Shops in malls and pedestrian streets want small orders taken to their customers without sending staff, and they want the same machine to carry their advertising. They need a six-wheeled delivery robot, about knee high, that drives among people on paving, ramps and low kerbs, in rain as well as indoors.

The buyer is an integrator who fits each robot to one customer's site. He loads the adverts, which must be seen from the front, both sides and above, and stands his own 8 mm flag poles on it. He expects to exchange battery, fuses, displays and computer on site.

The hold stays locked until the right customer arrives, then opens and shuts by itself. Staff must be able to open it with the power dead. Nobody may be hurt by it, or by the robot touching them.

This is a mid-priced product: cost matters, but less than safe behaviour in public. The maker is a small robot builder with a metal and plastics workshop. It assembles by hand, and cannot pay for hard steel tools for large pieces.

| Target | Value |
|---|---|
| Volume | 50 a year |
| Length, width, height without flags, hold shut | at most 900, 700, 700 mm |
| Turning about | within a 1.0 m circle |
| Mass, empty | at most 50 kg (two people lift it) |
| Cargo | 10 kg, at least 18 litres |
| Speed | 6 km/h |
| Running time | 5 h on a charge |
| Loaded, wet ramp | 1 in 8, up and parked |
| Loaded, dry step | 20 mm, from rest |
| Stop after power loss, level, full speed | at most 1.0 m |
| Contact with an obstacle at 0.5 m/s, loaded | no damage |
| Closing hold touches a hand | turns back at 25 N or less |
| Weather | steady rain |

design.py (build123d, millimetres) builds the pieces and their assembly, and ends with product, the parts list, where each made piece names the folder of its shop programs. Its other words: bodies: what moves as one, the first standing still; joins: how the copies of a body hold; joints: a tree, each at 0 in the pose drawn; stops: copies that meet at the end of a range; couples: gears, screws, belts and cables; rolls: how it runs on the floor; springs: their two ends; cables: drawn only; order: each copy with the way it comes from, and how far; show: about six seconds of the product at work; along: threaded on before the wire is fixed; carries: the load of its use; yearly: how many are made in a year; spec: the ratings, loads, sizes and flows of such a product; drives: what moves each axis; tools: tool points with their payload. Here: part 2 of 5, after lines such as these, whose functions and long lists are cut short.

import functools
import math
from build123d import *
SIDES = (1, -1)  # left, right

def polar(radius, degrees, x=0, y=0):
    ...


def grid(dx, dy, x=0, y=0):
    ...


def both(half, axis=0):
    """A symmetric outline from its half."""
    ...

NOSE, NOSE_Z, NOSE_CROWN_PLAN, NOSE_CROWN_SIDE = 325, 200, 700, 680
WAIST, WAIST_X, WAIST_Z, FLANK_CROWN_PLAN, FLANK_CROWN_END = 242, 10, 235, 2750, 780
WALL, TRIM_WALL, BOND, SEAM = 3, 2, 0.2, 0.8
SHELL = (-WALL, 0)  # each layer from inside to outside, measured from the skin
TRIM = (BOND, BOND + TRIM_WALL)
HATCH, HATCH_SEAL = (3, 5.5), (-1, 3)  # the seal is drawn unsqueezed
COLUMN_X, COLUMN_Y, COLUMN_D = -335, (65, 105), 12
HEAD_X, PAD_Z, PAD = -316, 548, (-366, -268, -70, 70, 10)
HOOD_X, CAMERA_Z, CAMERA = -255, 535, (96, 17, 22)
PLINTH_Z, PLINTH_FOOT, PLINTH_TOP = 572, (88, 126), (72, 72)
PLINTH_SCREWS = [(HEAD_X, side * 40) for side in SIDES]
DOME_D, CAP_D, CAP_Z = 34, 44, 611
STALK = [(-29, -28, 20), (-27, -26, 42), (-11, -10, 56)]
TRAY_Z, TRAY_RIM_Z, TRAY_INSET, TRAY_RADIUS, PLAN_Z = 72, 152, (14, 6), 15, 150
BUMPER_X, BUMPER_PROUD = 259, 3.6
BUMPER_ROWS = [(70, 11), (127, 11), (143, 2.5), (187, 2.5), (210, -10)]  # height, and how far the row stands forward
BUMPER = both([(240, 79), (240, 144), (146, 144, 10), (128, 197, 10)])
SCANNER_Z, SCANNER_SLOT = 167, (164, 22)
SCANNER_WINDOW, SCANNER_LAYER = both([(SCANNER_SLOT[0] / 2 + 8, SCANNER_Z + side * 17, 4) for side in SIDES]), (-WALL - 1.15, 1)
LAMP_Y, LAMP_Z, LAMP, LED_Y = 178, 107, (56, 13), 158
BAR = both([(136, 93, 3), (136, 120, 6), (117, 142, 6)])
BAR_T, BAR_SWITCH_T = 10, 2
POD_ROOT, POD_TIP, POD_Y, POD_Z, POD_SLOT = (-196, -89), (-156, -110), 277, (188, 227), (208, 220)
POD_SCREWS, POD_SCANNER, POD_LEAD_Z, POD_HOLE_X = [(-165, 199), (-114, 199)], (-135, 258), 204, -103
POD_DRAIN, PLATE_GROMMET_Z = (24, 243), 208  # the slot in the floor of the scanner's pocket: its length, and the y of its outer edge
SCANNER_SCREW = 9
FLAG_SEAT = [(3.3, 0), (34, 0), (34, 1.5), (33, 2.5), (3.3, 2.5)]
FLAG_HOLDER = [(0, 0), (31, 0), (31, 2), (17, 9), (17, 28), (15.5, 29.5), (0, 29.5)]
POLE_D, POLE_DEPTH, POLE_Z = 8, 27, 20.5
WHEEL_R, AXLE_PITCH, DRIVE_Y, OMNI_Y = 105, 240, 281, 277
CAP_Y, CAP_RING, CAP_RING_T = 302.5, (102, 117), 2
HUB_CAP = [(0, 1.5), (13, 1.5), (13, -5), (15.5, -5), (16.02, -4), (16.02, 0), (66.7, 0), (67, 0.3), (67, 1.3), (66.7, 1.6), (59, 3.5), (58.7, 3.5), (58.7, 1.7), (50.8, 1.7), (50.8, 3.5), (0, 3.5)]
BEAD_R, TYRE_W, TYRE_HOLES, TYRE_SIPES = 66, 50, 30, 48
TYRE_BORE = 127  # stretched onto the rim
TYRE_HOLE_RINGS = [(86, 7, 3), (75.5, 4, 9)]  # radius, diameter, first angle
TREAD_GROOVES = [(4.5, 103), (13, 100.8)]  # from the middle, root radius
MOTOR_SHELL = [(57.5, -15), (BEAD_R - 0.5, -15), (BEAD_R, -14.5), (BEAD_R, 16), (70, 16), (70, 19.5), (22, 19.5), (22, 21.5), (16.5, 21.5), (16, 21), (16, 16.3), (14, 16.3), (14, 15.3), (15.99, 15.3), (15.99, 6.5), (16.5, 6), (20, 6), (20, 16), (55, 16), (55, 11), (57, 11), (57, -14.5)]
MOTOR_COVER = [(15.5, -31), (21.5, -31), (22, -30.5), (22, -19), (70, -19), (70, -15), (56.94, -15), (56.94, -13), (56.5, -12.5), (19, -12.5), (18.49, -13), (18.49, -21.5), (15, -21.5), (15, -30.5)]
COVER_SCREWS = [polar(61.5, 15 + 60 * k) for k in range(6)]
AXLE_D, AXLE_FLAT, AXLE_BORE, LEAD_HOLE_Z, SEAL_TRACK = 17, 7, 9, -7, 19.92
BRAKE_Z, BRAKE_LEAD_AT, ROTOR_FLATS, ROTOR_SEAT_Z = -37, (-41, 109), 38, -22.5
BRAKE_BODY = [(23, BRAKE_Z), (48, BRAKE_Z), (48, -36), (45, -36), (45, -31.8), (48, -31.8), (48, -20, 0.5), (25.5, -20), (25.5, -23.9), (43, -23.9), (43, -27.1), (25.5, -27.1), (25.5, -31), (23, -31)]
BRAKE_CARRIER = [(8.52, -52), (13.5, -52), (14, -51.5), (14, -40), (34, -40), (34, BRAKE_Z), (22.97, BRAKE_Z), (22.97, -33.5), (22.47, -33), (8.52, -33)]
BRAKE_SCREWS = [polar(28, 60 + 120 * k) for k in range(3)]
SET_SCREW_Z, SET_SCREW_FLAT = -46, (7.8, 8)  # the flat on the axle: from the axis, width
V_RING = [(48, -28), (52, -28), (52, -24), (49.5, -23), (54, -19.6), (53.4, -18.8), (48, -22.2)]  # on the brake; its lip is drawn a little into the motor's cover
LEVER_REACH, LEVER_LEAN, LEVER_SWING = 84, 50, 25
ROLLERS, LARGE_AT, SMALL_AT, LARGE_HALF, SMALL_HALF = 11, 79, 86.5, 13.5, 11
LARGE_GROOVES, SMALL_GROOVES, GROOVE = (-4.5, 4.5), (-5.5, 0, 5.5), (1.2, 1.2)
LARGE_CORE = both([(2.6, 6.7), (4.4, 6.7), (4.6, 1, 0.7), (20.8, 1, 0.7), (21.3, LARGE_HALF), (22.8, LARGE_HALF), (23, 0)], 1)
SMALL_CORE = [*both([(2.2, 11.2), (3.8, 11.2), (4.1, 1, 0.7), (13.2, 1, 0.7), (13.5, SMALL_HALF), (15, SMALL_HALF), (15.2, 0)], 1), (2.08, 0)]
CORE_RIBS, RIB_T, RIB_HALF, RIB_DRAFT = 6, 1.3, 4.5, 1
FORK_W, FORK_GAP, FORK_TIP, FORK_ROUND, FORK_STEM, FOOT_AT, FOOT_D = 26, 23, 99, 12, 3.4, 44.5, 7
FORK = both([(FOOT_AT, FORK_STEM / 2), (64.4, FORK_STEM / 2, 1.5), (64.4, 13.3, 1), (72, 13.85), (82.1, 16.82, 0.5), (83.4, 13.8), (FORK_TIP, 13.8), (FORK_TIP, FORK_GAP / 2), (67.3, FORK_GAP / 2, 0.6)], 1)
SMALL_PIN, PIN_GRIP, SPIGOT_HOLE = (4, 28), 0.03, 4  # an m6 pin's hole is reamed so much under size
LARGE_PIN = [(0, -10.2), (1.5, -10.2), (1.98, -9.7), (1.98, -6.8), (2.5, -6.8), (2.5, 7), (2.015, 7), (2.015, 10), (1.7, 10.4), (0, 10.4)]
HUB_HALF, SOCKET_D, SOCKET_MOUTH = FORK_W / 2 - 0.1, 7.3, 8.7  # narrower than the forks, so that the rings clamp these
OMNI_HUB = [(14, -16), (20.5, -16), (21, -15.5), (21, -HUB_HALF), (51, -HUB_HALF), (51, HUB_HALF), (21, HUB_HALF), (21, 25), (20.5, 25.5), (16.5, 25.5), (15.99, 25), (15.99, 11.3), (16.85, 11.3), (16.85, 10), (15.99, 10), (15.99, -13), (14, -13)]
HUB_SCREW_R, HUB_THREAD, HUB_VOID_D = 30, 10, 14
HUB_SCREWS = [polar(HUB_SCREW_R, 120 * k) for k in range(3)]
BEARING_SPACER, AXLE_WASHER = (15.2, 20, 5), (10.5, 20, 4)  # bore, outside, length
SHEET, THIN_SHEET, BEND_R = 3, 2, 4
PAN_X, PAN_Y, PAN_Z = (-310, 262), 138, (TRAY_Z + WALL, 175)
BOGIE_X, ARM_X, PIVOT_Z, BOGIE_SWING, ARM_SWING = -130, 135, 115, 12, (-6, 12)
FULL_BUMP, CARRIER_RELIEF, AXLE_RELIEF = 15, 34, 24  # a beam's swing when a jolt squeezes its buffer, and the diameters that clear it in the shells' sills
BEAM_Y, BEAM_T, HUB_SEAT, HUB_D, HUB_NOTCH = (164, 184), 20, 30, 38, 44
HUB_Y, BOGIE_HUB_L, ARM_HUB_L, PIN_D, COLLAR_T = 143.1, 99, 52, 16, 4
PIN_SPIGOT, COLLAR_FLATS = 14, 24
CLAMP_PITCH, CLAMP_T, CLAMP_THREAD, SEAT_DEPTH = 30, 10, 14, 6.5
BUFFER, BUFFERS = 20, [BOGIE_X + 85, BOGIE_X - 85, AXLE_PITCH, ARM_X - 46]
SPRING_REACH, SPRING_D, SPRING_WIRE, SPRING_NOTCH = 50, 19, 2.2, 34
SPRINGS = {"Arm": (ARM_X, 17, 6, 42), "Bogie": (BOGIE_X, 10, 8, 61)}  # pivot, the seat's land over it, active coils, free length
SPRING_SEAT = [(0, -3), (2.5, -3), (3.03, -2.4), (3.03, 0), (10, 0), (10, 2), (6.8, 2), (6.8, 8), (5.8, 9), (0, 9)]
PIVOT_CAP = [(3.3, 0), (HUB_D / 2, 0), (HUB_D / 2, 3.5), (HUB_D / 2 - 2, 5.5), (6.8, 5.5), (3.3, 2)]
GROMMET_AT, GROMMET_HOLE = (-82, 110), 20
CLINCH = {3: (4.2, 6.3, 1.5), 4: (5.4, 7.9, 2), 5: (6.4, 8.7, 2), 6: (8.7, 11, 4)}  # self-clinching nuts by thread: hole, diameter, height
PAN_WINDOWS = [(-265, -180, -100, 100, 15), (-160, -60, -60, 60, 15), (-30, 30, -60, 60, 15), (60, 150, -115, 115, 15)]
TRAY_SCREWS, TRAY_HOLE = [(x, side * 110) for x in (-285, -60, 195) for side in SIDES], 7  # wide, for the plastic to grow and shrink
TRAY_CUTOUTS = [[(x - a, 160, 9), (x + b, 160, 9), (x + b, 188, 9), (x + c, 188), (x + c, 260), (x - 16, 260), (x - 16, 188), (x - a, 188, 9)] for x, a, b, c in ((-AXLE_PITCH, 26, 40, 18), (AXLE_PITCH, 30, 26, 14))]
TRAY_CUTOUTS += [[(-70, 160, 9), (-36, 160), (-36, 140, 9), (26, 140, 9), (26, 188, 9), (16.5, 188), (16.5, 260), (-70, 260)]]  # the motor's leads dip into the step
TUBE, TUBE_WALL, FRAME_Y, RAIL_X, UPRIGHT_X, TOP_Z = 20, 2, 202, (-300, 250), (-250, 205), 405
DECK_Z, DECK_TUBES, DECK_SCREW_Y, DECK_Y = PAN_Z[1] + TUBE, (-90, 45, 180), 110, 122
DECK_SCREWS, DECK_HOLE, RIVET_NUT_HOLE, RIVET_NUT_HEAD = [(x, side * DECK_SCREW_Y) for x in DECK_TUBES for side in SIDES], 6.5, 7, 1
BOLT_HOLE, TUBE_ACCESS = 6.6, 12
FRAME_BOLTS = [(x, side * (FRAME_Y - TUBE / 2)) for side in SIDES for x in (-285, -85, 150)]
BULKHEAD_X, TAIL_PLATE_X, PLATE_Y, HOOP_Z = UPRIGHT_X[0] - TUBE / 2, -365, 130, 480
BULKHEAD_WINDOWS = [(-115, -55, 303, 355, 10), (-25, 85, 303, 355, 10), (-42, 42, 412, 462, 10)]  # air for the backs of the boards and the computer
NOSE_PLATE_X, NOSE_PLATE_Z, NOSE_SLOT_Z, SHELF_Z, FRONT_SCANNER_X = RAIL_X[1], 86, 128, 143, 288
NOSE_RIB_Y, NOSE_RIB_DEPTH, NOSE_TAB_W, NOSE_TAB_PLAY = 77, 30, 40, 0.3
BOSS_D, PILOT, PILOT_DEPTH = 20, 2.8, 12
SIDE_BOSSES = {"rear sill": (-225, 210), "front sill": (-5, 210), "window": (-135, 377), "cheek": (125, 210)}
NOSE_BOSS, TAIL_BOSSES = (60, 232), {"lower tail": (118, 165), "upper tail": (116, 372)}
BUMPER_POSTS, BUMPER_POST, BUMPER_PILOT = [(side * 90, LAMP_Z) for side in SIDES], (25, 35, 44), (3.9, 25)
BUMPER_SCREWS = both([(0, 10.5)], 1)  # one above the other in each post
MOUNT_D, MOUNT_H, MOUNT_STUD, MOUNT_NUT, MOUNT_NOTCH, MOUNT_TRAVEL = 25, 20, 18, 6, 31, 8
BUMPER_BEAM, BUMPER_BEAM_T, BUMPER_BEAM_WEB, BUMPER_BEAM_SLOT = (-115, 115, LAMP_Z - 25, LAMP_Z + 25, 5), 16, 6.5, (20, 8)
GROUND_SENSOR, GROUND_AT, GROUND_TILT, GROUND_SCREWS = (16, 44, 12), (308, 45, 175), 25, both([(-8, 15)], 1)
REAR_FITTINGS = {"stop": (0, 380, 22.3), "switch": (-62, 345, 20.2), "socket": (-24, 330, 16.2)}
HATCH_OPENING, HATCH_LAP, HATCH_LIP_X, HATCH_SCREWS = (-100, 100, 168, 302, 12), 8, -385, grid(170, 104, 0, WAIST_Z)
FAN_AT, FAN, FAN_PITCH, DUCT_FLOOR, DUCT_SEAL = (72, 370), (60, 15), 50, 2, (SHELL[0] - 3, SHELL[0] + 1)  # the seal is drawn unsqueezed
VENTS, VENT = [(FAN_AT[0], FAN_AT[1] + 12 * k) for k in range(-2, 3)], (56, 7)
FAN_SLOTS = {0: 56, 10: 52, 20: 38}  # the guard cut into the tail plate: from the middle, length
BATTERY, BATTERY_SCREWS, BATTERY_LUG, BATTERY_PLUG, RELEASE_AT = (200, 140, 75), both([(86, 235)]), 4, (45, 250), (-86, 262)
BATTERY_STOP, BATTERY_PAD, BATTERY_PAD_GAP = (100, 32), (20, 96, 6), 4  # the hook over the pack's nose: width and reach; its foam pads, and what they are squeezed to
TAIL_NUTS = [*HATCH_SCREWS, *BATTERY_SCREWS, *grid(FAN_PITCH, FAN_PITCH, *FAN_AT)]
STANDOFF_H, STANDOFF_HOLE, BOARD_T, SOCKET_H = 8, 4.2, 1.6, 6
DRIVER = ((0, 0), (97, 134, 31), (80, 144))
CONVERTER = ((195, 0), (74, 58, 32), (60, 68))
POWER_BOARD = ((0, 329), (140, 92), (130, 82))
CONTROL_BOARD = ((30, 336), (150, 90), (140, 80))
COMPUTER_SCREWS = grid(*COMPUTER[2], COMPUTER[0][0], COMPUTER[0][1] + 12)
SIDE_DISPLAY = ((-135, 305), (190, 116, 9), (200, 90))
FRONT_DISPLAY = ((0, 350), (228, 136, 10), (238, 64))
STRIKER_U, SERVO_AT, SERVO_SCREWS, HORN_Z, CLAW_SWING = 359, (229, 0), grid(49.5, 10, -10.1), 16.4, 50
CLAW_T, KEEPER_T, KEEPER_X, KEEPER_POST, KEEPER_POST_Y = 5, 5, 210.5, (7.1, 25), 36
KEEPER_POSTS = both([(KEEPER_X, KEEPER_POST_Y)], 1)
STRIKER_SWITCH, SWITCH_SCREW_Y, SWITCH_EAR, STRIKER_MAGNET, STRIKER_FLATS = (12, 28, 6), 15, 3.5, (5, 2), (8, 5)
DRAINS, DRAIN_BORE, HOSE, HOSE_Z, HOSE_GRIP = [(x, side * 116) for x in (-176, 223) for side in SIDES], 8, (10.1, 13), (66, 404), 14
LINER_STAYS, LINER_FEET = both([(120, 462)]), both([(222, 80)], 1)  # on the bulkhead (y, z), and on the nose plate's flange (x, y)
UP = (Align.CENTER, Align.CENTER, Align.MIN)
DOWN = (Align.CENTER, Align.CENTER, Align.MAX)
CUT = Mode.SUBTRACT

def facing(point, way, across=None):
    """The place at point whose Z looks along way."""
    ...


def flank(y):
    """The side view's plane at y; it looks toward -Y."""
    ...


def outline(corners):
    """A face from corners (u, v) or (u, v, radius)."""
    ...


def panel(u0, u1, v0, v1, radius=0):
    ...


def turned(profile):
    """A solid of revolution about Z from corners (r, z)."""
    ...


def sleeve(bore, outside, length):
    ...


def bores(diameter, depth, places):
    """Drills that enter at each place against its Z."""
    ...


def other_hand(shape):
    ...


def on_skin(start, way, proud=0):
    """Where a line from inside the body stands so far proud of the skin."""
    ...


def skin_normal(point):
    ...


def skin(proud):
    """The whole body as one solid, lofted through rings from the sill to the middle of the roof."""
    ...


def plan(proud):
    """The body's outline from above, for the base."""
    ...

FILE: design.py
def make_camera_plinth():
    """Carries the panoramic lens, and over it on a stalk the cap that shades it."""
    high, top = PLINTH_Z - PAD_Z, CAP_Z - PAD_Z
    with BuildPart() as plinth:
        for z, size, radius in ((0, PLINTH_FOOT, 13), (2, PLINTH_FOOT, 13), (5, (PLINTH_FOOT[0] - 6, PLINTH_FOOT[1] - 18), 13), (high, PLINTH_TOP, 9)):
            with BuildSketch(Plane.XY.offset(z)):
                RectangleRounded(*size, radius)
        loft(ruled=True)
        fillet(plinth.edges().group_by(Axis.Z)[-1], 3.5)
        for z, size in ((0, (PLINTH_FOOT[0] - 10, 68)), (high - WALL, (PLINTH_TOP[0] - 6, 66))):
            with BuildSketch(Plane.XY.offset(z)):
                RectangleRounded(*size, 8)
        loft(mode=CUT)
        with Locations((0, 0, high)):
            Cylinder(DOME_D / 2 + 3, 1.5, align=UP)
        Cylinder(DOME_D / 2 + 0.25, high + 2, align=UP, mode=CUT)
        add(turned([(0, top - 17), (7, top - 17), (CAP_D / 2, top - 6, 6), (CAP_D / 2, top, 2), (0, top)]))
        with BuildLine() as stalk:
            Spline(*STALK, tangents=((0, 0, 1), (1, 1, 0.2)))
        with BuildSketch(Plane(STALK[0], x_dir=(1, -1, 0), z_dir=(0, 0, 1))):
            RectangleRounded(10, 6, 2)
        sweep(path=stalk.line)
        with Locations(*[(0, y) for _, y in PLINTH_SCREWS]):
            Cylinder(PILOT / 2, 12, align=UP, mode=CUT)
    return plinth.part


def make_panoramic_camera():
    with BuildPart() as camera:
        add(turned([(0, -18), (10, -18), (10, -7), (21, -7), (21, -4.6), (DOME_D / 2, -4.6), (DOME_D / 2, 19, 16.5), (0, 19)]))
    return camera.part


def make_stereo_camera():
    with BuildPart() as camera:
        with BuildSketch():
            RectangleRounded(*CAMERA[:2], 7)
        extrude(amount=CAMERA[2])
        add(bores(9, 0.8, [Pos(x, 0, CAMERA[2]) for x in (-39, 8, 39)]), mode=CUT)
        with GridLocations(45, 0, 2, 1):
            Cylinder(1.5, 6, align=UP, mode=CUT)
    return camera.part


# ---------------------------------------------------------------- base, bumper and side fittings


def tray_body(under, top=TRAY_RIM_Z):
    """The tray's outside, or the same less a wall."""
    radius, rings = TRAY_RADIUS - under, []
    for degrees in (0, 20, 40, 60, 80):
        drop, out = polar(radius, degrees)
        rings.append(Pos(0, 0, TRAY_Z + TRAY_RADIUS - drop) * plan(out - TRAY_INSET[0] - TRAY_RADIUS))
    lean = (TRAY_INSET[0] - TRAY_INSET[1]) / (TRAY_RIM_Z - TRAY_Z - TRAY_RADIUS)
    rings.append(Pos(0, 0, top) * plan(lean * (top - TRAY_RIM_Z) - TRAY_INSET[1] - under))
    return Solid.make_loft(rings, ruled=True)


def make_lower_tray():
    with BuildPart() as tray:
        add(tray_body(0))
        add(tray_body(WALL, TRAY_RIM_Z + 2), mode=CUT)
        with BuildSketch():  # the beams' ends, the axles and the brakes' leads swing through these
            for cutout in TRAY_CUTOUTS:
                add(outline(cutout))
            mirror(about=Plane.XZ)
            with Locations(*TRAY_SCREWS):
                Circle(TRAY_HOLE / 2)
            with Locations(*DRAINS):
                Circle(HOSE[1] / 2 + 0.5)
        extrude(amount=TRAY_RIM_Z + 2, mode=CUT)
        with Locations((BOGIE_X, 0, PIVOT_Z - HUB_NOTCH / 2)):
            Box(HUB_NOTCH, 3 * WAIST, TRAY_RIM_Z, align=UP, mode=CUT)
        with Locations(*[(NOSE, y, z - BUMPER_POST[1] / 2 - 1) for y, z in BUMPER_POSTS]):  # open at the top, so that the tray drops off alone
            Box(80, MOUNT_NOTCH, TRAY_RIM_Z, align=UP, mode=CUT)
        add(bores(12, 50, [facing((NOSE, y, LAMP_Z), (1, 0, 0)) for y in (-LED_Y, 0, LED_Y)]), mode=CUT)
    return tray.part


def bumper_body(under):
    return Solid.make_loft([Pos(forward, 0, z - under / 4) * plan(BUMPER_PROUD - under) for z, forward in BUMPER_ROWS], ruled=True)


def make_bumper():
    with BuildPart() as bumper:
        with BuildSketch(Plane.YZ.offset(BUMPER_X)):
            add(outline(BUMPER))
            with Locations((0, SCANNER_Z)):
                RectangleRounded(*SCANNER_SLOT, 7, mode=CUT)
            with Locations(*[(side * LAMP_Y, LAMP_Z) for side in SIDES]):
                SlotOverall(*LAMP, mode=CUT)
            with Locations((0, LAMP_Z)):  # the switch strip's lead
                Circle(3, mode=CUT)
        extrude(amount=120)
        add(bumper_body(0), mode=Mode.INTERSECT)
        add(bumper_body(WALL), mode=CUT)
    return bumper.part


POST_SEATS = [facing((NOSE_PLATE_X + SHEET, y, z), (1, 0, 0), (0, 1, 0)) for y, z in BUMPER_POSTS]
BEAM_PADS = [seat * Pos(0, 0, BUMPER_POST[2] + MOUNT_H) for seat in POST_SEATS]


def behind_bumper(proud, z):
    """All that lies behind the bumper's lower face, or behind a face so far proud of it, about the height z."""
    return Solid.extrude(Face(Pos(BUMPER_ROWS[0][1], 0, z - 20) * plan(BUMPER_PROUD + proud)), (0, 0, 40))


def make_bumper_beam():
    """Bonded into the bumper; it spans the two rubber mounts, and its back clears the tray by their travel."""
    with BuildPart() as piece:
        with BuildSketch(Plane.YZ.offset(BUMPER_X)):
            add(panel(*BUMPER_BEAM))
            with Locations((0, LAMP_Z)):  # the switch strip's lead
                SlotOverall(*BUMPER_BEAM_SLOT, mode=CUT)
        extrude(amount=100)
        split(bisect_by=Plane(BEAM_PADS[0]), keep=Keep.TOP)
        add(behind_bumper(-WALL - BUMPER_BEAM_T, TRAY_Z + TRAY_RADIUS), mode=CUT)  # the tray's rim passes here as it drops off
        add(Pos(MOUNT_TRAVEL, 0, 0) * tray_body(0), mode=CUT)
        add(bumper_body(WALL + 0.15), mode=Mode.INTERSECT)
        with Locations(*[pad * Pos(0, 0, BUMPER_BEAM_WEB) for pad in BEAM_PADS]):
            Cylinder(3.3, 4 * BUMPER_BEAM_T, mode=CUT)
            Cylinder(6, 2 * BUMPER_BEAM_T, align=UP, mode=CUT)
    return piece.part


LED_SEAT = facing((round(on_skin((0, LED_Y, PLAN_Z), (1, 0, 0)).X) + 2, LED_Y, 0), (1, 0, 0))


def make_lamp_lens():
    """Goes into the bumper from behind; the same piece serves both sides."""
    face, back, foot = (behind_bumper(proud, 0) for proud in (1, -WALL - 0.2, -WALL - 2.2))
    with BuildPart() as flange:
        with BuildSketch(Plane.YZ.offset(BUMPER_X)):
            with Locations((LAMP_Y, 0)):
                SlotOverall(LAMP[0] + 5, LAMP[1] + 6)
        extrude(amount=100)
        add(back, mode=Mode.INTERSECT)
    with BuildPart() as lens:
        with BuildSketch(Plane.YZ.offset(BUMPER_X)):
            with Locations((LAMP_Y, 0)):
                SlotOverall(LAMP[0] - 0.5, LAMP[1] - 0.5)
        extrude(amount=100)
        add(face, mode=Mode.INTERSECT)
        add(flange.part)
        add(foot, mode=CUT)
        with Locations(LED_SEAT):
            Cylinder(4.5, 9, align=UP)
            Cylinder(2.6, 8.5, align=UP, mode=CUT)
    return lens.part


BUMPER_FACE = on_skin((0, 0, PLAN_Z), (1, 0, 0), BUMPER_PROUD).X + BUMPER_ROWS[0][1]
BAR_RADIUS = NOSE_CROWN_PLAN + 10


def bowed(shape, gap, thickness):
    """A strip that follows the bumper's face."""
    with BuildPart() as former:
        with BuildSketch(Plane.YZ.offset(-40)):
            add(shape)
        extrude(amount=80)
        with Locations((-BAR_RADIUS, 0, 0)):
            Cylinder(BAR_RADIUS + gap, 400, rotation=(0, 0, 180), mode=Mode.INTERSECT)
    with BuildPart() as strip:
        thicken(former.faces().sort_by(Axis.X)[-1], amount=thickness)
    return strip.part


def make_bumper_bar():  # its edges are left square
    return bowed(outline(BAR), BAR_SWITCH_T, BAR_T)


def make_bumper_switch():
    return bowed(panel(-125, 125, LAMP_Z - 7, LAMP_Z + 17), BOND, BAR_SWITCH_T - BOND)


def make_scanner_window():
    return bowed(outline(SCANNER_WINDOW), *SCANNER_LAYER)


def make_sonar():
    with BuildPart() as sonar:
        add(turned([(0, -18), (9.2, -18), (9.2, 0.1), (11.5, 0.1), (11, 2), (8, 2), (8, 1), (7, 1), (7, 2), (0, 2)]))
    return sonar.part


@functools.cache
def make_right_pod():
    low, high = POD_Z
    with BuildPart() as pod:
        for y, (x0, x1), drop in ((WAIST - 10, POD_ROOT, 13), (POD_Y, POD_TIP, 0)):
            with BuildSketch(flank(-y)):
                add(panel(x0, x1, low - drop, high, 3))
        loft()
        fillet(pod.faces().sort_by(Axis.Y)[0].edges(), 1.5)
        add(skin(TRIM[0]), mode=CUT)
        split(bisect_by=Plane.YZ.offset(POD_ROOT[0] + 4), keep=Keep.TOP)
        with BuildSketch(flank(-WAIST - 1)):  # the scanner looks out through this slot
            add(panel(*POD_ROOT, *POD_SLOT))
        extrude(amount=50, mode=CUT)
        with BuildSketch(Plane.XY.offset(low + WALL)):  # and slides in from the root
            with Locations((POD_SCANNER[0], 20 - POD_SCANNER[1])):
                SlotCenterToCenter(40, 28.4, rotation=90)
        extrude(amount=POD_SLOT[1] - low - WALL, mode=CUT)
        with BuildSketch(Plane.XY.offset(low + WALL)):  # rain and grit fall out here
            with Locations((POD_SCANNER[0], -POD_DRAIN[1])):
                RectangleRounded(POD_DRAIN[0], 20, 2, align=(Align.CENTER, Align.MIN))
        extrude(amount=-20, mode=CUT)
        with Locations(facing((BOGIE_X, -OMNI_Y, PIVOT_Z), (0, -1, 0), (1, 0, 0)) * Rot(0, 0, -FULL_BUMP) * Pos(-AXLE_PITCH - BOGIE_X, WHEEL_R - PIVOT_Z)):
            Torus(LARGE_AT, WHEEL_R - LARGE_AT + 1, mode=CUT)  # room for the raised rear wheel
        add(bores(PILOT, 20, [facing((x, 12 - WAIST, z), (0, 1, 0)) for x, z in POD_SCREWS]), mode=CUT)
        add(bores(8, 33, [facing((POD_HOLE_X, -POD_Y, low + 6), (0, -1, 0))]), mode=CUT)
        fillet(pod.edges(Select.LAST).sort_by(SortBy.LENGTH)[-1], 0.5)  # a feather edge does not sinter
        add(bores(5, 40, [facing((POD_HOLE_X - 2, -POD_Y, sum(POD_SLOT) / 2), (0, -1, 0))]), mode=CUT)
        add(bores(3.4, 20, [Pos(POD_SCANNER[0] + side * SCANNER_SCREW, -POD_SCANNER[1], low + 4) for side in SIDES]), mode=CUT)
        add(bores(7, 20, [Pos(POD_SCANNER[0] + side * SCANNER_SCREW, -POD_SCANNER[1], low) for side in SIDES]), mode=CUT)
    return pod.part


def make_left_pod():
    return other_hand(make_right_pod())


def make_scanner():
    with BuildPart() as scanner:
        add(turned([(0, 0), (14, 0), (14, 16), (12, 16), (12, 27, 2), (0, 27)]))
        with GridLocations(2 * SCANNER_SCREW, 0, 2, 1):
            Cylinder(1.5, 5, align=UP, mode=CUT)
    return scanner.part


def make_flag_seat():
    with BuildPart() as seat:
        add(turned(FLAG_SEAT))
    return seat.part


POLE_HOLE = facing((0, FLAG_HOLDER[4][0], POLE_Z), (0, 1, 0))
SPANNER_HOLES = [Pos(side * 6, 0, FLAG_HOLDER[-1][1]) for side in SIDES]


def make_flag_holder():
    with BuildPart() as holder:
        add(turned(FLAG_HOLDER))
        Cylinder(3, 13, align=UP, mode=CUT)  # M6
        add(bores(POLE_D, POLE_DEPTH, [POLE_HOLE]), mode=CUT)
        add(bores(3.5, 3, SPANNER_HOLES), mode=CUT)
    return holder.part


# ---------------------------------------------------------------- wheels


def make_hub_cap():
    """Its knurled spigot is pressed into the hub; it is levered off from behind its rim."""
    with BuildPart() as cap:
        add(turned(HUB_CAP))
    return cap.part


def make_reflector_ring():
    return sleeve(*CAP_RING, CAP_RING_T)


def make_tyre():
    """Airless, with two rings of holes through its sidewalls."""
    half = TYRE_W / 2
    with BuildPart() as tyre:
        with BuildSketch(Plane.XZ):
            with BuildLine():
                Polyline((70.3, 20), (70.3, 16), (TYRE_BORE / 2, 16), (TYRE_BORE / 2, -15), (70.3, -15), (70.3, -20))
                for side in SIDES:
                    ThreePointArc((70.3, side * 20), (85, side * half), (100, side * 17))
                ThreePointArc((100, -17), (WHEEL_R, 0), (100, 17))
            make_face()
            with Locations(*[(root + 5, side * z) for z, root in TREAD_GROOVES for side in SIDES]):
                Rectangle(10, 1.5, mode=CUT)
        revolve(axis=Axis.Z)
        with PolarLocations(0, TYRE_SIPES, 3):
            with Locations(*[Location((100.5, 0, side * 17), (0, -side * 38, 0)) for side in SIDES]):
                Box(4.5, 1.2, 9, mode=CUT)
        with PolarLocations(0, TYRE_SIPES, 3 + 180 / TYRE_SIPES):
            with Locations(*[Location((103.7, 0, side * 8.7), (0, -side * 16, 0)) for side in SIDES]):
                Box(2.4, 1.2, 8.4, mode=CUT)
        add([hole for radius, d, first in TYRE_HOLE_RINGS for hole in bores(d, 2 * TYRE_W, [Pos(*polar(radius, first + 360 * k / TYRE_HOLES), TYRE_W) for k in range(TYRE_HOLES)])], mode=CUT)
    return tyre.part


def make_motor_shell():
    """Rim and rotor housing in one, with the outer bearing's seat."""
    with BuildPart() as shell:
        add(turned(MOTOR_SHELL))
        with Locations(*[(x, y, -15) for x, y in COVER_SCREWS]):
            Cylinder(2, 12, align=UP, mode=CUT)  # M4
    return shell.part


def make_motor_cover():
    """Centred by its spigot, and bedded in flange sealant."""
    with BuildPart() as lid:
        add(turned(MOTOR_COVER))
        with Locations(*COVER_SCREWS):
            Hole(2.25)
        with Locations(*[(0, side * (ROTOR_FLATS / 2 + 5), ROTOR_SEAT_Z) for side in SIDES]):
            Box(ROTOR_FLATS, 10, 10, align=DOWN, mode=CUT)
    return lid.part


CARRIER_SET_SCREW = facing((BRAKE_CARRIER[2][0], 0, SET_SCREW_Z), (1, 0, 0))
CARRIER_HOLES = [facing((x, y, BRAKE_CARRIER[3][1]), (0, 0, -1)) for x, y in BRAKE_SCREWS]


def make_brake_carrier():
    """Centres the brake, and stands against the axle's shoulder; a set screw on a flat takes the torque. Its bore and flange are bedded in sealant."""
    with BuildPart() as carrier:
        add(turned(BRAKE_CARRIER))
        add(bores(5, 8, [CARRIER_SET_SCREW]), mode=CUT)  # M5
        with Locations(*CARRIER_HOLES):
            CounterSinkHole(2.25, 4.5, counter_sink_angle=90)
    return carrier.part


def make_parking_brake():
    with BuildPart() as brake:
        add(turned(BRAKE_BODY))
        with Locations(*[(x, y, BRAKE_Z) for x, y in BRAKE_SCREWS]):
            Cylinder(2, 7, align=UP, mode=CUT)  # M4
    return brake.part


def make_brake_seal():
    return turned(V_RING)


def make_brake_rotor():
    """The lined disc, and the splined hub that it floats on."""
    with BuildPart() as rotor:
        add(turned([(0, -30.5), (25, -30.5), (25, -27), (42.5, -27), (42.5, -24), (25, -24), (25, ROTOR_SEAT_Z), (0, ROTOR_SEAT_Z)]))
        with BuildSketch():
            Circle(MOTOR_COVER[2][0] + 0.03)
            Rectangle(2 * ROTOR_FLATS, ROTOR_FLATS + 0.06, mode=Mode.INTERSECT)
        extrude(amount=BRAKE_Z, mode=CUT)
    return rotor.part


def make_brake_lever():
    """The hand release: its ring lifts the armature on ball ramps, and stays in a detent at each end. Off its seat, it opens the brake's switch in the stop loop."""
    with BuildPart() as lever:
        with BuildSketch(Plane.XY.offset(BRAKE_BODY[3][1] + 0.1)):
            Circle(BRAKE_BODY[1][0])
            SlotCenterPoint((LEVER_REACH / 2, 0), (LEVER_REACH, 0), 12)
            Circle(BRAKE_BODY[3][0] + 0.05, mode=CUT)
        extrude(amount=4)
    return lever.part


def axle_root(wheel_y):
    """Where an axle begins, seen from its wheel."""
    return BEAM_Y[0] - 3 - wheel_y


MOTOR_AXLE = [(AXLE_BORE / 2, axle_root(DRIVE_Y)), (7.5, axle_root(DRIVE_Y)), (8.5, axle_root(DRIVE_Y) + 2), (8.5, -33), (9.4, -33), (SEAL_TRACK / 2, -31.5), (SEAL_TRACK / 2, -22), (10.003, -21.5), (10.003, -12.5), (11.5, -12.5), (11.5, -2), (10.02, -2), (10.02, 5.5), (9.5, 6), (7.5, 6), (7.5, 15), (7, 15.5), (0, 15.5), (0, -2), (AXLE_BORE / 2, -2)]
STUB_AXLE = [(AXLE_BORE / 2, axle_root(OMNI_Y)), (8, axle_root(OMNI_Y)), (8.5, axle_root(OMNI_Y) + 0.5), (8.5, -30), (10, -26), (10, -13), (7.5, -13), (7.5, 9), (7, 9.5), (3.9, 9.5), (3.9, 12), (5, 12), (5, 25.7), (4.2, 26.5), (0, 26.5), (0, -30), (AXLE_BORE / 2, -30)]


def axle(profile, wheel_y):
    """The clamp plate lies in the flat, and holds the axle against turning and sliding."""
    with BuildPart() as piece:
        add(turned(profile))
        with Locations((AXLE_FLAT + 5, 0, sum(BEAM_Y) / 2 - wheel_y)):
            Box(10, 2 * AXLE_D, BEAM_T + 0.4, mode=CUT)
    return piece.part


def make_motor_axle():
    """Stepped, so that the cover's bearing slides free up to its seat. The stator's seat is knurled. The leads are sleeved at both ends of the bore, and potted in it."""
    with BuildPart() as piece:
        add(axle(MOTOR_AXLE, DRIVE_Y))
        add(bores(8, 12, [facing((-12, 0, LEAD_HOLE_Z), (-1, 0, 0))]), mode=CUT)  # the leads come out here
        with Locations((SET_SCREW_FLAT[0] + 5, 0, SET_SCREW_Z)):
            Box(10, AXLE_D, SET_SCREW_FLAT[1], mode=CUT)
    return piece.part


def make_stub_axle():
    return axle(STUB_AXLE, OMNI_Y)


def make_motor_stator():
    """Eighteen wound teeth on a dished carrier."""
    with BuildPart() as stator:
        add(turned([(10, -2), (29, -2), (29, -10), (33, -10), (33, -11.5), (47, -11.5), (47, -9), (50.5, -9), (50.5, 11), (47, 11), (47, 14.5), (33, 14.5), (33, 11), (29, 11), (29, 2), (14, 2), (14, 5), (10, 5)]))
        with PolarLocations(43, 18):
            Box(18, 2, 40, mode=CUT)
    return stator.part


def make_motor_rotor():
    """Twenty magnets in a steel ring."""
    with BuildPart() as rotor:
        with Locations((0, 0, -10)):
            add(sleeve(102, 113.94, 21))
        with PolarLocations(51, 20):
            Box(6, 1.5, 40, mode=CUT)
    return rotor.part


def make_encoder_ring():
    return sleeve(38, 50, 1.5)


def make_encoder_board():
    with BuildPart() as board:
        add(sleeve(26, 56, 1.6))
        with Locations((22, 0, 0)):
            Box(8, 12, 6.6, align=DOWN)  # read head
    return board.part


def tread(at, half, grooves, core):
    """A roller's rubber: its outline is a piece of the wheel's circle."""
    end = math.sqrt(WHEEL_R**2 - half**2) - at
    with BuildPart() as rubber:
        with BuildSketch(Plane.XZ) as section:
            with BuildLine():
                Polyline((end, half), *core[5:8], (end, -half))
                ThreePointArc((end, -half), (WHEEL_R - at, 0), (end, half))
            make_face()
            chamfer([v for v in section.vertices() if abs(v.X - end) < 0.01], 0.7)
            with Locations(*[(WHEEL_R - at, z) for z in grooves]):
                Rectangle(2 * GROOVE[1], GROOVE[0], mode=CUT)
        revolve(axis=Axis.Z)
    return rubber.part


def make_large_roller():
    return tread(LARGE_AT, LARGE_HALF, LARGE_GROOVES, LARGE_CORE)


def make_small_roller():
    return tread(SMALL_AT, SMALL_HALF, SMALL_GROOVES, SMALL_CORE)


def core(profile):
    """Ribs on both sides of the web carry a load that stands near the roller's end."""
    hub, rim = profile[1][0], profile[4][0]
    with BuildPart() as piece:
        add(turned(profile))
        with BuildSketch():
            with PolarLocations((hub + rim) / 2, CORE_RIBS, 180 / CORE_RIBS):
                Rectangle(rim - hub, RIB_T)
        extrude(amount=RIB_HALF, both=True, taper=RIB_DRAFT)
    return piece.part


def make_large_core():
    return core(LARGE_CORE)


def make_small_core():
    return core(SMALL_CORE)


def make_large_roller_pin():
    return turned(LARGE_PIN)


def roller_place(at, turns):
    """A roller's place in its wheel; its Z is tangent to the rim."""
    return Rot(0, 0, 360 * turns / ROLLERS) * Pos(at, 0, 0) * Rot(90, 0, 0)


def fork_section():
    with BuildSketch() as section:
        add(outline(FORK))
        with Locations((FOOT_AT, 0)):
            Circle(FOOT_D / 2)
    return section.sketch


def make_roller_fork():
    """Holds a small roller between its arms, and the pin of a large one on each side."""
    with BuildPart() as fork:
        extrude(fork_section(), amount=FORK_W / 2, both=True)
        fillet(fork.edges().filter_by(Axis.Y).group_by(Axis.X)[-1], FORK_ROUND)
        with Locations(roller_place(SMALL_AT, 0)):
            Cylinder((SMALL_PIN[0] - PIN_GRIP) / 2, 40, mode=CUT)
        with Locations(*[roller_place(LARGE_AT, side / 2) for side in SIDES]):
            Cylinder(SPIGOT_HOLE / 2, 28, mode=CUT)
    return fork.part


def omni_hub_section():
    with BuildSketch() as section:
        Circle(OMNI_HUB[4][0])
        with PolarLocations(FOOT_AT, ROLLERS):
            Circle(SOCKET_D / 2 - 0.4, mode=CUT)
            Rectangle(10, FORK_STEM + 0.5, align=(Align.MIN, Align.CENTER), mode=CUT)
        with PolarLocations(0, len(HUB_SCREWS)):
            SlotArc(Edge.make_circle(HUB_SCREW_R, start_angle=30, end_angle=90), HUB_VOID_D, mode=CUT)
    return section.sketch


HUB_HOLES = [facing((x, y, side * HUB_HALF), (0, 0, side)) for side in SIDES for x, y in HUB_SCREWS]
HUB_SOCKETS = [facing((*polar(FOOT_AT, 360 * k / ROLLERS), -HUB_HALF), (0, 0, -1)) for k in range(ROLLERS)]


def make_omni_hub():
    with BuildPart() as hub:
        extrude(omni_hub_section(), amount=HUB_HALF, both=True)
        with Locations(*HUB_SOCKETS):
            CounterSinkHole(SOCKET_D / 2, SOCKET_MOUTH / 2, counter_sink_angle=90)
        Cylinder(20, FORK_W, mode=CUT)
        add(turned([p for p in OMNI_HUB if p[0] < HUB_SCREW_R]))
        add(bores(4, HUB_THREAD, HUB_HOLES), mode=CUT)  # M4
    return hub.part


def make_fork_ring():
    """One on each face of the hub clamps the forks in their slots."""
    with BuildPart() as ring:
        with BuildSketch():
            Circle(50)
            Circle(21.2, mode=CUT)
            with Locations(*HUB_SCREWS):
                Circle(2.25, mode=CUT)
        extrude(amount=SHEET)
    return ring.part


def make_bearing_spacer():
    return sleeve(*BEARING_SPACER)


def make_axle_washer():
    return sleeve(*AXLE_WASHER)


# ---------------------------------------------------------------- chassis and suspension

STOP_R = PAN_Z[1] - SHEET - BUFFER - PIVOT_Z  # from a pivot up to the buffers' faces
BEAM_MID = sum(BEAM_Y) / 2
BUFFER_SPOTS = [(x, side * BEAM_MID) for side in SIDES for x in BUFFERS]
AXLE_DROP = WHEEL_R - PIVOT_Z
SPRING_SPOTS = {link: both([(pivot + SPRING_REACH, BEAM_MID)], 1) for link, (pivot, *_) in SPRINGS.items()}
SPRING_FITTED = {link: PAN_Z[1] - SHEET - PIVOT_Z - land - 2 * SPRING_SEAT[5][1] for link, (_, land, *_) in SPRINGS.items()}

PAN_STANDOFFS = [spot for middle, _, pitch in (DRIVER, CONVERTER) for spot in grid(*pitch, *middle)]


def discs(*groups):
    """A sketch of holes from (diameter, places)."""
    with BuildSketch() as holes:
        for diameter, places in groups:
            with Locations(*places):
                Circle(diameter / 2)
    return holes.sketch


def angle_section(x, low, top, reach, sheet=SHEET):
    """A plate that stands with its outer face at x, and is bent over at the top as far as reach."""
    inner = x + math.copysign(sheet, reach - x)
    return outline([(x, low), (x, top, BEND_R + sheet), (reach, top), (reach, top - sheet), (inner, top - sheet, BEND_R), (inner, low)])


def make_chassis_pan():
    low, top = PAN_Z
    under = both([(FRAME_Y, top - SHEET), (PAN_Y, top - SHEET, BEND_R), (PAN_Y, low, BEND_R + SHEET)])
    over = both([(FRAME_Y, top), (PAN_Y - SHEET, top, BEND_R + SHEET), (PAN_Y - SHEET, low + SHEET, BEND_R)])
    with BuildPart() as pan:
        with BuildSketch(Plane.YZ.offset(PAN_X[0])):
            add(outline(under + over[::-1]))
        extrude(amount=PAN_X[1] - PAN_X[0])
        with BuildSketch():
            add(discs((CLINCH[5][0], TRAY_SCREWS + FRAME_BOLTS), (CLINCH[6][0], BUFFER_SPOTS), (STANDOFF_HOLE, PAN_STANDOFFS), (HOSE[1] + 2, DRAINS), *((6, spots) for spots in SPRING_SPOTS.values())))
            add([panel(*window) for window in PAN_WINDOWS])
            with Locations(*both([(NOSE_PLATE_X + SHEET / 2, NOSE_RIB_Y)], 1)):
                Rectangle(SHEET + 2 * NOSE_TAB_PLAY, NOSE_TAB_W + 3)
        extrude(amount=top, mode=CUT)
        with BuildSketch(Plane.XZ):
            add(discs((PIN_SPIGOT, [(BOGIE_X, PIVOT_Z), (ARM_X, PIVOT_Z)]), (GROMMET_HOLE, [GROMMET_AT])))
        extrude(amount=FRAME_Y, both=True, mode=CUT)
    return pan.part


CROSS_BAR_D, CROSS_BAR_HALF = 25, PAN_Y - SHEET


def make_cross_bar():
    with BuildPart() as bar:
        Cylinder(CROSS_BAR_D / 2, 2 * CROSS_BAR_HALF)
        add(bores(12, 27, [facing((0, 0, side * CROSS_BAR_HALF), (0, 0, side)) for side in SIDES]), mode=CUT)  # M12
    return bar.part


def pin_length(hub):
    return HUB_Y - PAN_Y + hub + 1.3


def pin_profile(hub):
    end, radius = pin_length(hub), PIN_D / 2 - 0.04
    return [(0, -26), (4.8, -26), (6, -24.8), (6, -6), (4.8, -6), (4.8, -2.7), (6.7, -2.7), (PIN_SPIGOT / 2 - 0.015, -2.4), (PIN_SPIGOT / 2 - 0.015, 0), (14, 0), (14, COLLAR_T), (radius, COLLAR_T), (radius, end - 0.6), (radius - 0.6, end), (0, end)]


def pivot_pin(hub):
    """Its spigot stands in the pan's reamed hole. It screws into the cross bar with thread lock at 50 N m, and clamps the wall with its collar."""
    with BuildPart() as pin:
        add(turned(pin_profile(hub)))
        add(bores(6, 14, [Pos(0, 0, pin_length(hub))]), mode=CUT)  # M6
        with GridLocations(0, COLLAR_FLATS + 10, 1, 2):
            Box(COLLAR_FLATS, 10, COLLAR_T, align=UP, mode=CUT)
    return pin.part


def make_bogie_pin():
    return pivot_pin(BOGIE_HUB_L)


def make_arm_pin():
    return pivot_pin(ARM_HUB_L)


def hub_profile(length):
    seat, start, shoulder = HUB_SEAT / 2 + 0.04, BEAM_Y[0] - HUB_Y, BEAM_Y[1] - HUB_Y
    return [(9, 0.5), (9.5, 0), (14.5, 0), (14.5, start - 2), (seat, start), (seat, shoulder), (HUB_D / 2, shoulder), (HUB_D / 2, length), (9.5, length), (9, length - 0.5)]


def make_bogie_hub():
    return turned(hub_profile(BOGIE_HUB_L))


def make_arm_hub():
    return turned(hub_profile(ARM_HUB_L))


def make_pivot_cap():
    return turned(PIVOT_CAP)


def stop_face(along, swing):
    """A point of the face that lies flat on its buffer after that swing."""
    return along, STOP_R / math.cos(math.radians(swing)) - abs(along * math.tan(math.radians(swing)))


BEAM_FOOT = AXLE_DROP - SEAT_DEPTH
BOGIE_AXLES, ARM_AXLE = (-BOGIE_X, -AXLE_PITCH - BOGIE_X), AXLE_PITCH - ARM_X
BRAKE_HOLE = (BRAKE_LEAD_AT[0] - BOGIE_X, BRAKE_LEAD_AT[1] - PIVOT_Z)
BEAM_END = CLAMP_PITCH / 2 + 8
SPRING_HOLES = {link: facing((SPRING_REACH, land, 0), (0, 1, 0)) for link, (_, land, *_) in SPRINGS.items()}


def clamp_holes(axles):
    return [facing((x + side * CLAMP_PITCH / 2, BEAM_FOOT, 0), (0, -1, 0)) for x in axles for side in SIDES]


def beam(corners, axles, holes):
    with BuildPart() as piece:
        with BuildSketch():
            add(outline(corners))
            add(discs((HUB_SEAT, [(0, 0)]), *holes), mode=CUT)
            with Locations(*[(x, AXLE_DROP - 10) for x in axles]):
                SlotCenterToCenter(20, AXLE_D + 0.04, rotation=90, mode=CUT)
        extrude(amount=BEAM_T / 2, both=True)
        add(bores(6, CLAMP_THREAD, clamp_holes(axles)), mode=CUT)  # M6
    return piece.part


def make_bogie_beam():
    front, rear = BOGIE_AXLES[0] + BEAM_END, BOGIE_AXLES[1] - BEAM_END
    far, near = (SPRING_REACH + side * SPRING_NOTCH / 2 for side in SIDES)
    land = SPRINGS["Bogie"][1]
    notch = [(*stop_face(far, BOGIE_SWING), 2), (far, land, 6.5), (near, land, 6.5), (*stop_face(near, BOGIE_SWING), 2)]
    corners = [(front, BEAM_FOOT, 2), (*stop_face(front, BOGIE_SWING), 5), *notch, (*stop_face(0, BOGIE_SWING), 120), (*stop_face(rear, BOGIE_SWING), 5), (rear, BEAM_FOOT, 2), (-60, BEAM_FOOT, 40), (0, -25, 60), (60, BEAM_FOOT, 40)]
    with BuildPart() as bogie:
        add(beam(corners, BOGIE_AXLES, [(22, [(-45, 5)]), (10, [BRAKE_HOLE])]))  # the small hole passes the brake's leads
        add(bores(6, 6, [SPRING_HOLES["Bogie"]]), mode=CUT)
    return bogie.part


def make_front_arm():
    front, droop, bump = ARM_AXLE + BEAM_END, *ARM_SWING
    land = SPRINGS["Arm"][1]
    land_end = (stop_face(0, bump)[1] - land) / math.tan(math.radians(bump))
    corners = [(front, BEAM_FOOT, 2), (*stop_face(front, bump), 3), (land_end, land), (28, land, 20), (*stop_face(-22, droop), 20), (*stop_face(-64, droop), 4), (-64, 14, 6), (-8, -27, 30), (45, BEAM_FOOT, 40)]
    with BuildPart() as arm:
        add(beam(corners, [ARM_AXLE], []))
        add(bores(6, 6, [SPRING_HOLES["Arm"]]), mode=CUT)
    return arm.part


def make_axle_clamp():
    with BuildPart() as clamp:
        with BuildSketch():
            RectangleRounded(2 * BEAM_END, BEAM_T - 0.4, 5)
            with GridLocations(CLAMP_PITCH, 0, 2, 1):
                Circle(3.3, mode=CUT)
        extrude(amount=CLAMP_T)
    return clamp.part


def make_arm_spring():
    return sleeve(SPRING_D - 2 * SPRING_WIRE, SPRING_D, SPRING_FITTED["Arm"])


def make_bogie_spring():
    return sleeve(SPRING_D - 2 * SPRING_WIRE, SPRING_D, SPRING_FITTED["Bogie"])


def make_spring_seat():
    return turned(SPRING_SEAT)


# ---------------------------------------------------------------- welded frame

CROSS_L, UPRIGHT_L, TOP_RAIL_L, RAIL_L = 2 * (FRAME_Y - TUBE), TOP_Z - TUBE - DECK_Z, UPRIGHT_X[1] - UPRIGHT_X[0] + TUBE, RAIL_X[1] - RAIL_X[0]


def tube(length):
    """Square tube along X, from x = 0."""
    with BuildPart() as piece:
        with BuildSketch(Plane.YZ):
            Rectangle(TUBE, TUBE)
            Rectangle(TUBE - 2 * TUBE_WALL, TUBE - 2 * TUBE_WALL, mode=CUT)
        extrude(amount=length)
    return piece.part


def make_lower_rail():
    with BuildPart() as rail:
        add(tube(RAIL_L))
        with Locations(*[(x - RAIL_X[0], 0) for x, y in FRAME_BOLTS if y > 0]):
            Hole(BOLT_HOLE / 2)
            Cylinder(TUBE_ACCESS / 2, TUBE, align=UP, mode=CUT)  # the bolt's head passes the upper wall
    return rail.part


def make_top_rail():
    return tube(TOP_RAIL_L)


def make_upright():
    return tube(UPRIGHT_L)


def make_cross_tube():
    with BuildPart() as piece:
        add(tube(CROSS_L))
        add(bores(TUBE_ACCESS, TUBE / 2, [Pos(CROSS_L / 2 + side * BEAM_MID, 0) for side in SIDES]), mode=CUT)  # vents, and room for the front buffers' nuts
    return piece.part


def make_deck_tube():
    with BuildPart() as piece:
        add(tube(CROSS_L))
        add(bores(RIVET_NUT_HOLE, TUBE / 2, [Pos(CROSS_L / 2 + side * DECK_SCREW_Y, 0, TUBE / 2) for side in SIDES]), mode=CUT)
    return piece.part


def make_deck():
    with BuildPart() as deck:
        with BuildSketch():
            add(panel(DECK_TUBES[0] - 8, DECK_TUBES[-1] + 7, -DECK_Y, DECK_Y, 6))
            add(discs((DECK_HOLE, DECK_SCREWS)), mode=CUT)
            add([panel(rear + 25, front - 25, 27 - DECK_Y, DECK_Y - 27, 15) for rear, front in zip(DECK_TUBES, DECK_TUBES[1:])], mode=CUT)
        extrude(amount=THIN_SHEET)
    return deck.part


def make_side_plate():
    middle, _, pitch = SIDE_DISPLAY
    with BuildPart() as plate:
        with BuildSketch():
            add(panel(UPRIGHT_X[0] - 4, UPRIGHT_X[1] + 4, PAN_Z[1] + 6, TOP_Z - 6, 4))
            with Locations(middle):
                RectangleRounded(150, 84, 12, mode=CUT)
            add(panel(-18, 182, 228, 374, 25), mode=CUT)
            add(discs((CLINCH[3][0], grid(*pitch, *middle)), (4.5, SIDE_BOSSES.values()), (GROMMET_HOLE, [(POD_SCANNER[0], PLATE_GROMMET_Z)])), mode=CUT)
        extrude(amount=THIN_SHEET)
    return plate.part


def make_bulkhead():
    with BuildPart() as plate:
        with BuildSketch():
            add(panel(-PLATE_Y, PLATE_Y, PAN_Z[1] + 5, HOOP_Z - SHEET))
            add(panel(-BATTERY[1] / 2 - 20, BATTERY[1] / 2 + 20, DECK_Z, DECK_Z + BATTERY[2] + 12, 6), mode=CUT)
            add(discs((4.5, COMPUTER_SCREWS + LINER_STAYS), *((STANDOFF_HOLE, grid(*pitch, *middle)) for middle, _, pitch in (CONTROL_BOARD, POWER_BOARD))), mode=CUT)
            add(discs((14, both([TAIL_BOSSES["upper tail"]]))), mode=CUT)  # the driver's way to the rear shell's screws
            add([panel(*window) for window in BULKHEAD_WINDOWS], mode=CUT)
        extrude(amount=SHEET)
    return plate.part


def make_camera_hoop():
    """The tail plate, bent forward onto the bulkhead; the hump stands on it."""
    with BuildPart() as hoop:
        with BuildSketch(Plane.XZ):
            add(angle_section(TAIL_PLATE_X, TRAY_RIM_Z + 3, HOOP_Z, BULKHEAD_X))
        extrude(amount=PLATE_Y, both=True)
        with BuildSketch(Plane.YZ.offset(TAIL_PLATE_X)):
            add(panel(-BATTERY[1] / 2 - 1, BATTERY[1] / 2 + 1, DECK_Z + THIN_SHEET - 1, HATCH_OPENING[3] + 4, 4))  # the battery's way, and a hand's to the fuses
            add([panel(-100, -42, 322, 402, 10), panel(-105, 105, 422, 456, 10), discs((8, LINER_STAYS), (6, [RELEASE_AT]))])  # M6
            add(discs((56, [REAR_FITTINGS["stop"][:2]]), (CLINCH[4][0], TAIL_NUTS), (4.5, [(side * y, z) for y, z in TAIL_BOSSES.values() for side in SIDES])))
            for rise, length in FAN_SLOTS.items():
                with Locations(*{(FAN_AT[0], FAN_AT[1] + side * rise) for side in SIDES}):
                    SlotOverall(length, VENT[1])
        extrude(amount=SHEET, mode=CUT)
        with BuildSketch(Plane.XY.offset(HOOP_Z)):
            add(discs((4.5, [(COLUMN_X, side * y) for y in COLUMN_Y for side in SIDES])))
            add(panel(HEAD_X - 34, HEAD_X - 8, -40, 40, 6))  # the hump's leads drop behind the computer
        extrude(amount=-SHEET, mode=CUT)
    return hoop.part


SERVO = Pos(*SERVO_AT, TOP_Z + SHEET) * Rot(0, 0, 90)


def make_nose_plate():
    with BuildPart() as plate:
        with BuildSketch(Plane.XZ):
            add(angle_section(NOSE_PLATE_X + SHEET, NOSE_PLATE_Z, TOP_Z + SHEET, UPRIGHT_X[1] - 4))
        extrude(amount=PLATE_Y, both=True)
        with Locations(*[(NOSE_PLATE_X + SHEET / 2, side * NOSE_RIB_Y, NOSE_PLATE_Z) for side in SIDES]):
            Box(SHEET, NOSE_TAB_W, NOSE_PLATE_Z - PAN_Z[0] - NOSE_TAB_PLAY, align=DOWN)
        with BuildSketch(Plane.YZ.offset(NOSE_PLATE_X)):
            add([panel(-95, 95, 255, 375, 15), panel(-42, 42, 203, 243, 10)])
            with Locations((0, NOSE_SLOT_Z)):  # the leads of lamps and bumper
                SlotOverall(50, 14)
            add(discs((3, grid(*FRONT_DISPLAY[2], *FRONT_DISPLAY[0])), (5.5, [(y, z + up) for y, z in BUMPER_POSTS for _, up in BUMPER_SCREWS]), (4.5, both([NOSE_BOSS]))))
        extrude(amount=SHEET, mode=CUT)
        with BuildSketch(Plane(SERVO)):
            add(panel(-30.6, 10.4, -10.3, 10.3, 0.5))
            add(discs((3, SERVO_SCREWS)))
        extrude(amount=-SHEET, mode=CUT)
        with BuildSketch(Plane.XY.offset(TOP_Z)):
            add(discs((KEEPER_POST[0], KEEPER_POSTS), (4.5, LINER_FEET), (HOSE[0] + 0.9, DRAINS[2:]), (3, [(KEEPER_X, SWITCH_SCREW_Y)])))
        extrude(amount=SHEET, mode=CUT)
    return plate.part


def make_nose_rib():
    """From the nose plate's back; it is deepest at the bumper's height."""
    foot = PAN_Z[0] + SHEET + 1
    with BuildPart() as rib:
        with BuildSketch():
            add(outline([(0, foot), (0, PAN_Z[1]), (-TUBE, PAN_Z[1]), (-NOSE_RIB_DEPTH, LAMP_Z, 10), (-TUBE / 2, foot)]))
        extrude(amount=SHEET)
    return rib.part


def make_scanner_shelf():
    with BuildPart() as shelf:
        with BuildSketch():
            add(outline(both([(NOSE_PLATE_X + SHEET, 20), (FRONT_SCANNER_X + 16, 20, 8)], 1)))
            add(discs((3.4, [(FRONT_SCANNER_X + side * SCANNER_SCREW, 0) for side in SIDES])), mode=CUT)
        extrude(amount=SHEET)
    return shelf.part


GROUND = Pos(*GROUND_AT) * Rot(0, GROUND_TILT, 0) * Pos(0, 0, GROUND_SENSOR[2] / 2)


def make_sensor_shelf():
    length = (GROUND.position.X - NOSE_PLATE_X - SHEET) / math.cos(math.radians(GROUND_TILT))
    with BuildPart() as shelf:
        with BuildSketch():
            add(outline(both([(-length, GROUND_SENSOR[1] / 2), (0, GROUND_SENSOR[1] / 2, 3)], 1)))
            add(discs((3.4, GROUND_SCREWS)), mode=CUT)
        extrude(amount=SHEET)
    return shelf.part


BATTERY_STOP_X, BATTERY_STOP_Z = TAIL_PLATE_X - BATTERY_LUG + BATTERY[0] + BATTERY_PAD_GAP, DECK_Z + THIN_SHEET + BATTERY[2] + BATTERY_PAD_GAP


def make_battery_tray():
    half, top = BATTERY[1] / 2 + 1, DECK_Z + 24
    under = both([(half + THIN_SHEET, top), (half + THIN_SHEET, DECK_Z, BEND_R + THIN_SHEET)])
    over = both([(half, top), (half, DECK_Z + THIN_SHEET, BEND_R)])
    with BuildPart() as tray:
        with BuildSketch(Plane.YZ.offset(TAIL_PLATE_X + SHEET)):
            add(outline(under + over[::-1]))
        extrude(amount=BATTERY[0] + 3)
        extrude(panel(TAIL_PLATE_X + 20, BULKHEAD_X - 12, 22 - half, half - 22, 12), amount=top, mode=CUT)
    return tray.part


def make_battery_stop():
    """The pack's nose slides in under its flange, and is held there between foam and tray."""
    width, reach = BATTERY_STOP
    with BuildPart() as stop:
        with BuildSketch(Plane.XZ):
            add(angle_section(BATTERY_STOP_X + THIN_SHEET, DECK_Z + THIN_SHEET, BATTERY_STOP_Z + THIN_SHEET, BATTERY_STOP_X - reach, THIN_SHEET))
        extrude(amount=width / 2, both=True)
    return stop.part


def boss_seat(foot, way, proud=SHELL[0]):
    """A boss from the frame to a shell: its place, its length and the slant of its bonded end."""
    end = on_skin(foot, way, proud - 0.15)
    normal, way = skin_normal(end), Vector(way)
    return facing(foot, way, way * normal.dot(way) - normal), round((end - Vector(foot)).length, 1), round(normal.get_angle(way), 1)


BOSSES = {
    **{name: [boss_seat((x, side * (FRAME_Y + THIN_SHEET), z), (0, side, 0)) for side in SIDES] for name, (x, z) in SIDE_BOSSES.items()},
    **{name: [boss_seat((TAIL_PLATE_X, side * y, z), (-1, 0, 0)) for side in SIDES] for name, (y, z) in TAIL_BOSSES.items()},
    "nose": [boss_seat((NOSE_PLATE_X + SHEET, side * NOSE_BOSS[0], NOSE_BOSS[1]), (1, 0, 0)) for side in SIDES],
    "hatch": [boss_seat((TAIL_PLATE_X, y, z), (-1, 0, 0), HATCH[0]) for y, z in HATCH_SCREWS],
}


def boss(name, hole=PILOT, depth=PILOT_DEPTH):
    _, length, slant = BOSSES[name][0]
    with BuildPart() as piece:
        Cylinder(BOSS_D / 2, length + BOSS_D, align=UP)
        split(bisect_by=Plane.XY.offset(length).rotated((0, -slant, 0)), keep=Keep.BOTTOM)
        Cylinder(hole / 2, depth, align=UP, mode=CUT)
    return piece.part


def make_rear_sill_boss():
    return boss("rear sill")


def make_front_sill_boss():
    return boss("front sill")


def make_window_boss():
    return boss("window")


def make_cheek_boss():
    return boss("cheek")


def make_nose_boss():
    return boss("nose")


def make_lower_tail_boss():
    return boss("lower tail")


def make_upper_tail_boss():
    return boss("upper tail")


BUMPER_PILOTS = [facing((x, y, 0), (0, 0, -1)) for x, y in BUMPER_SCREWS]
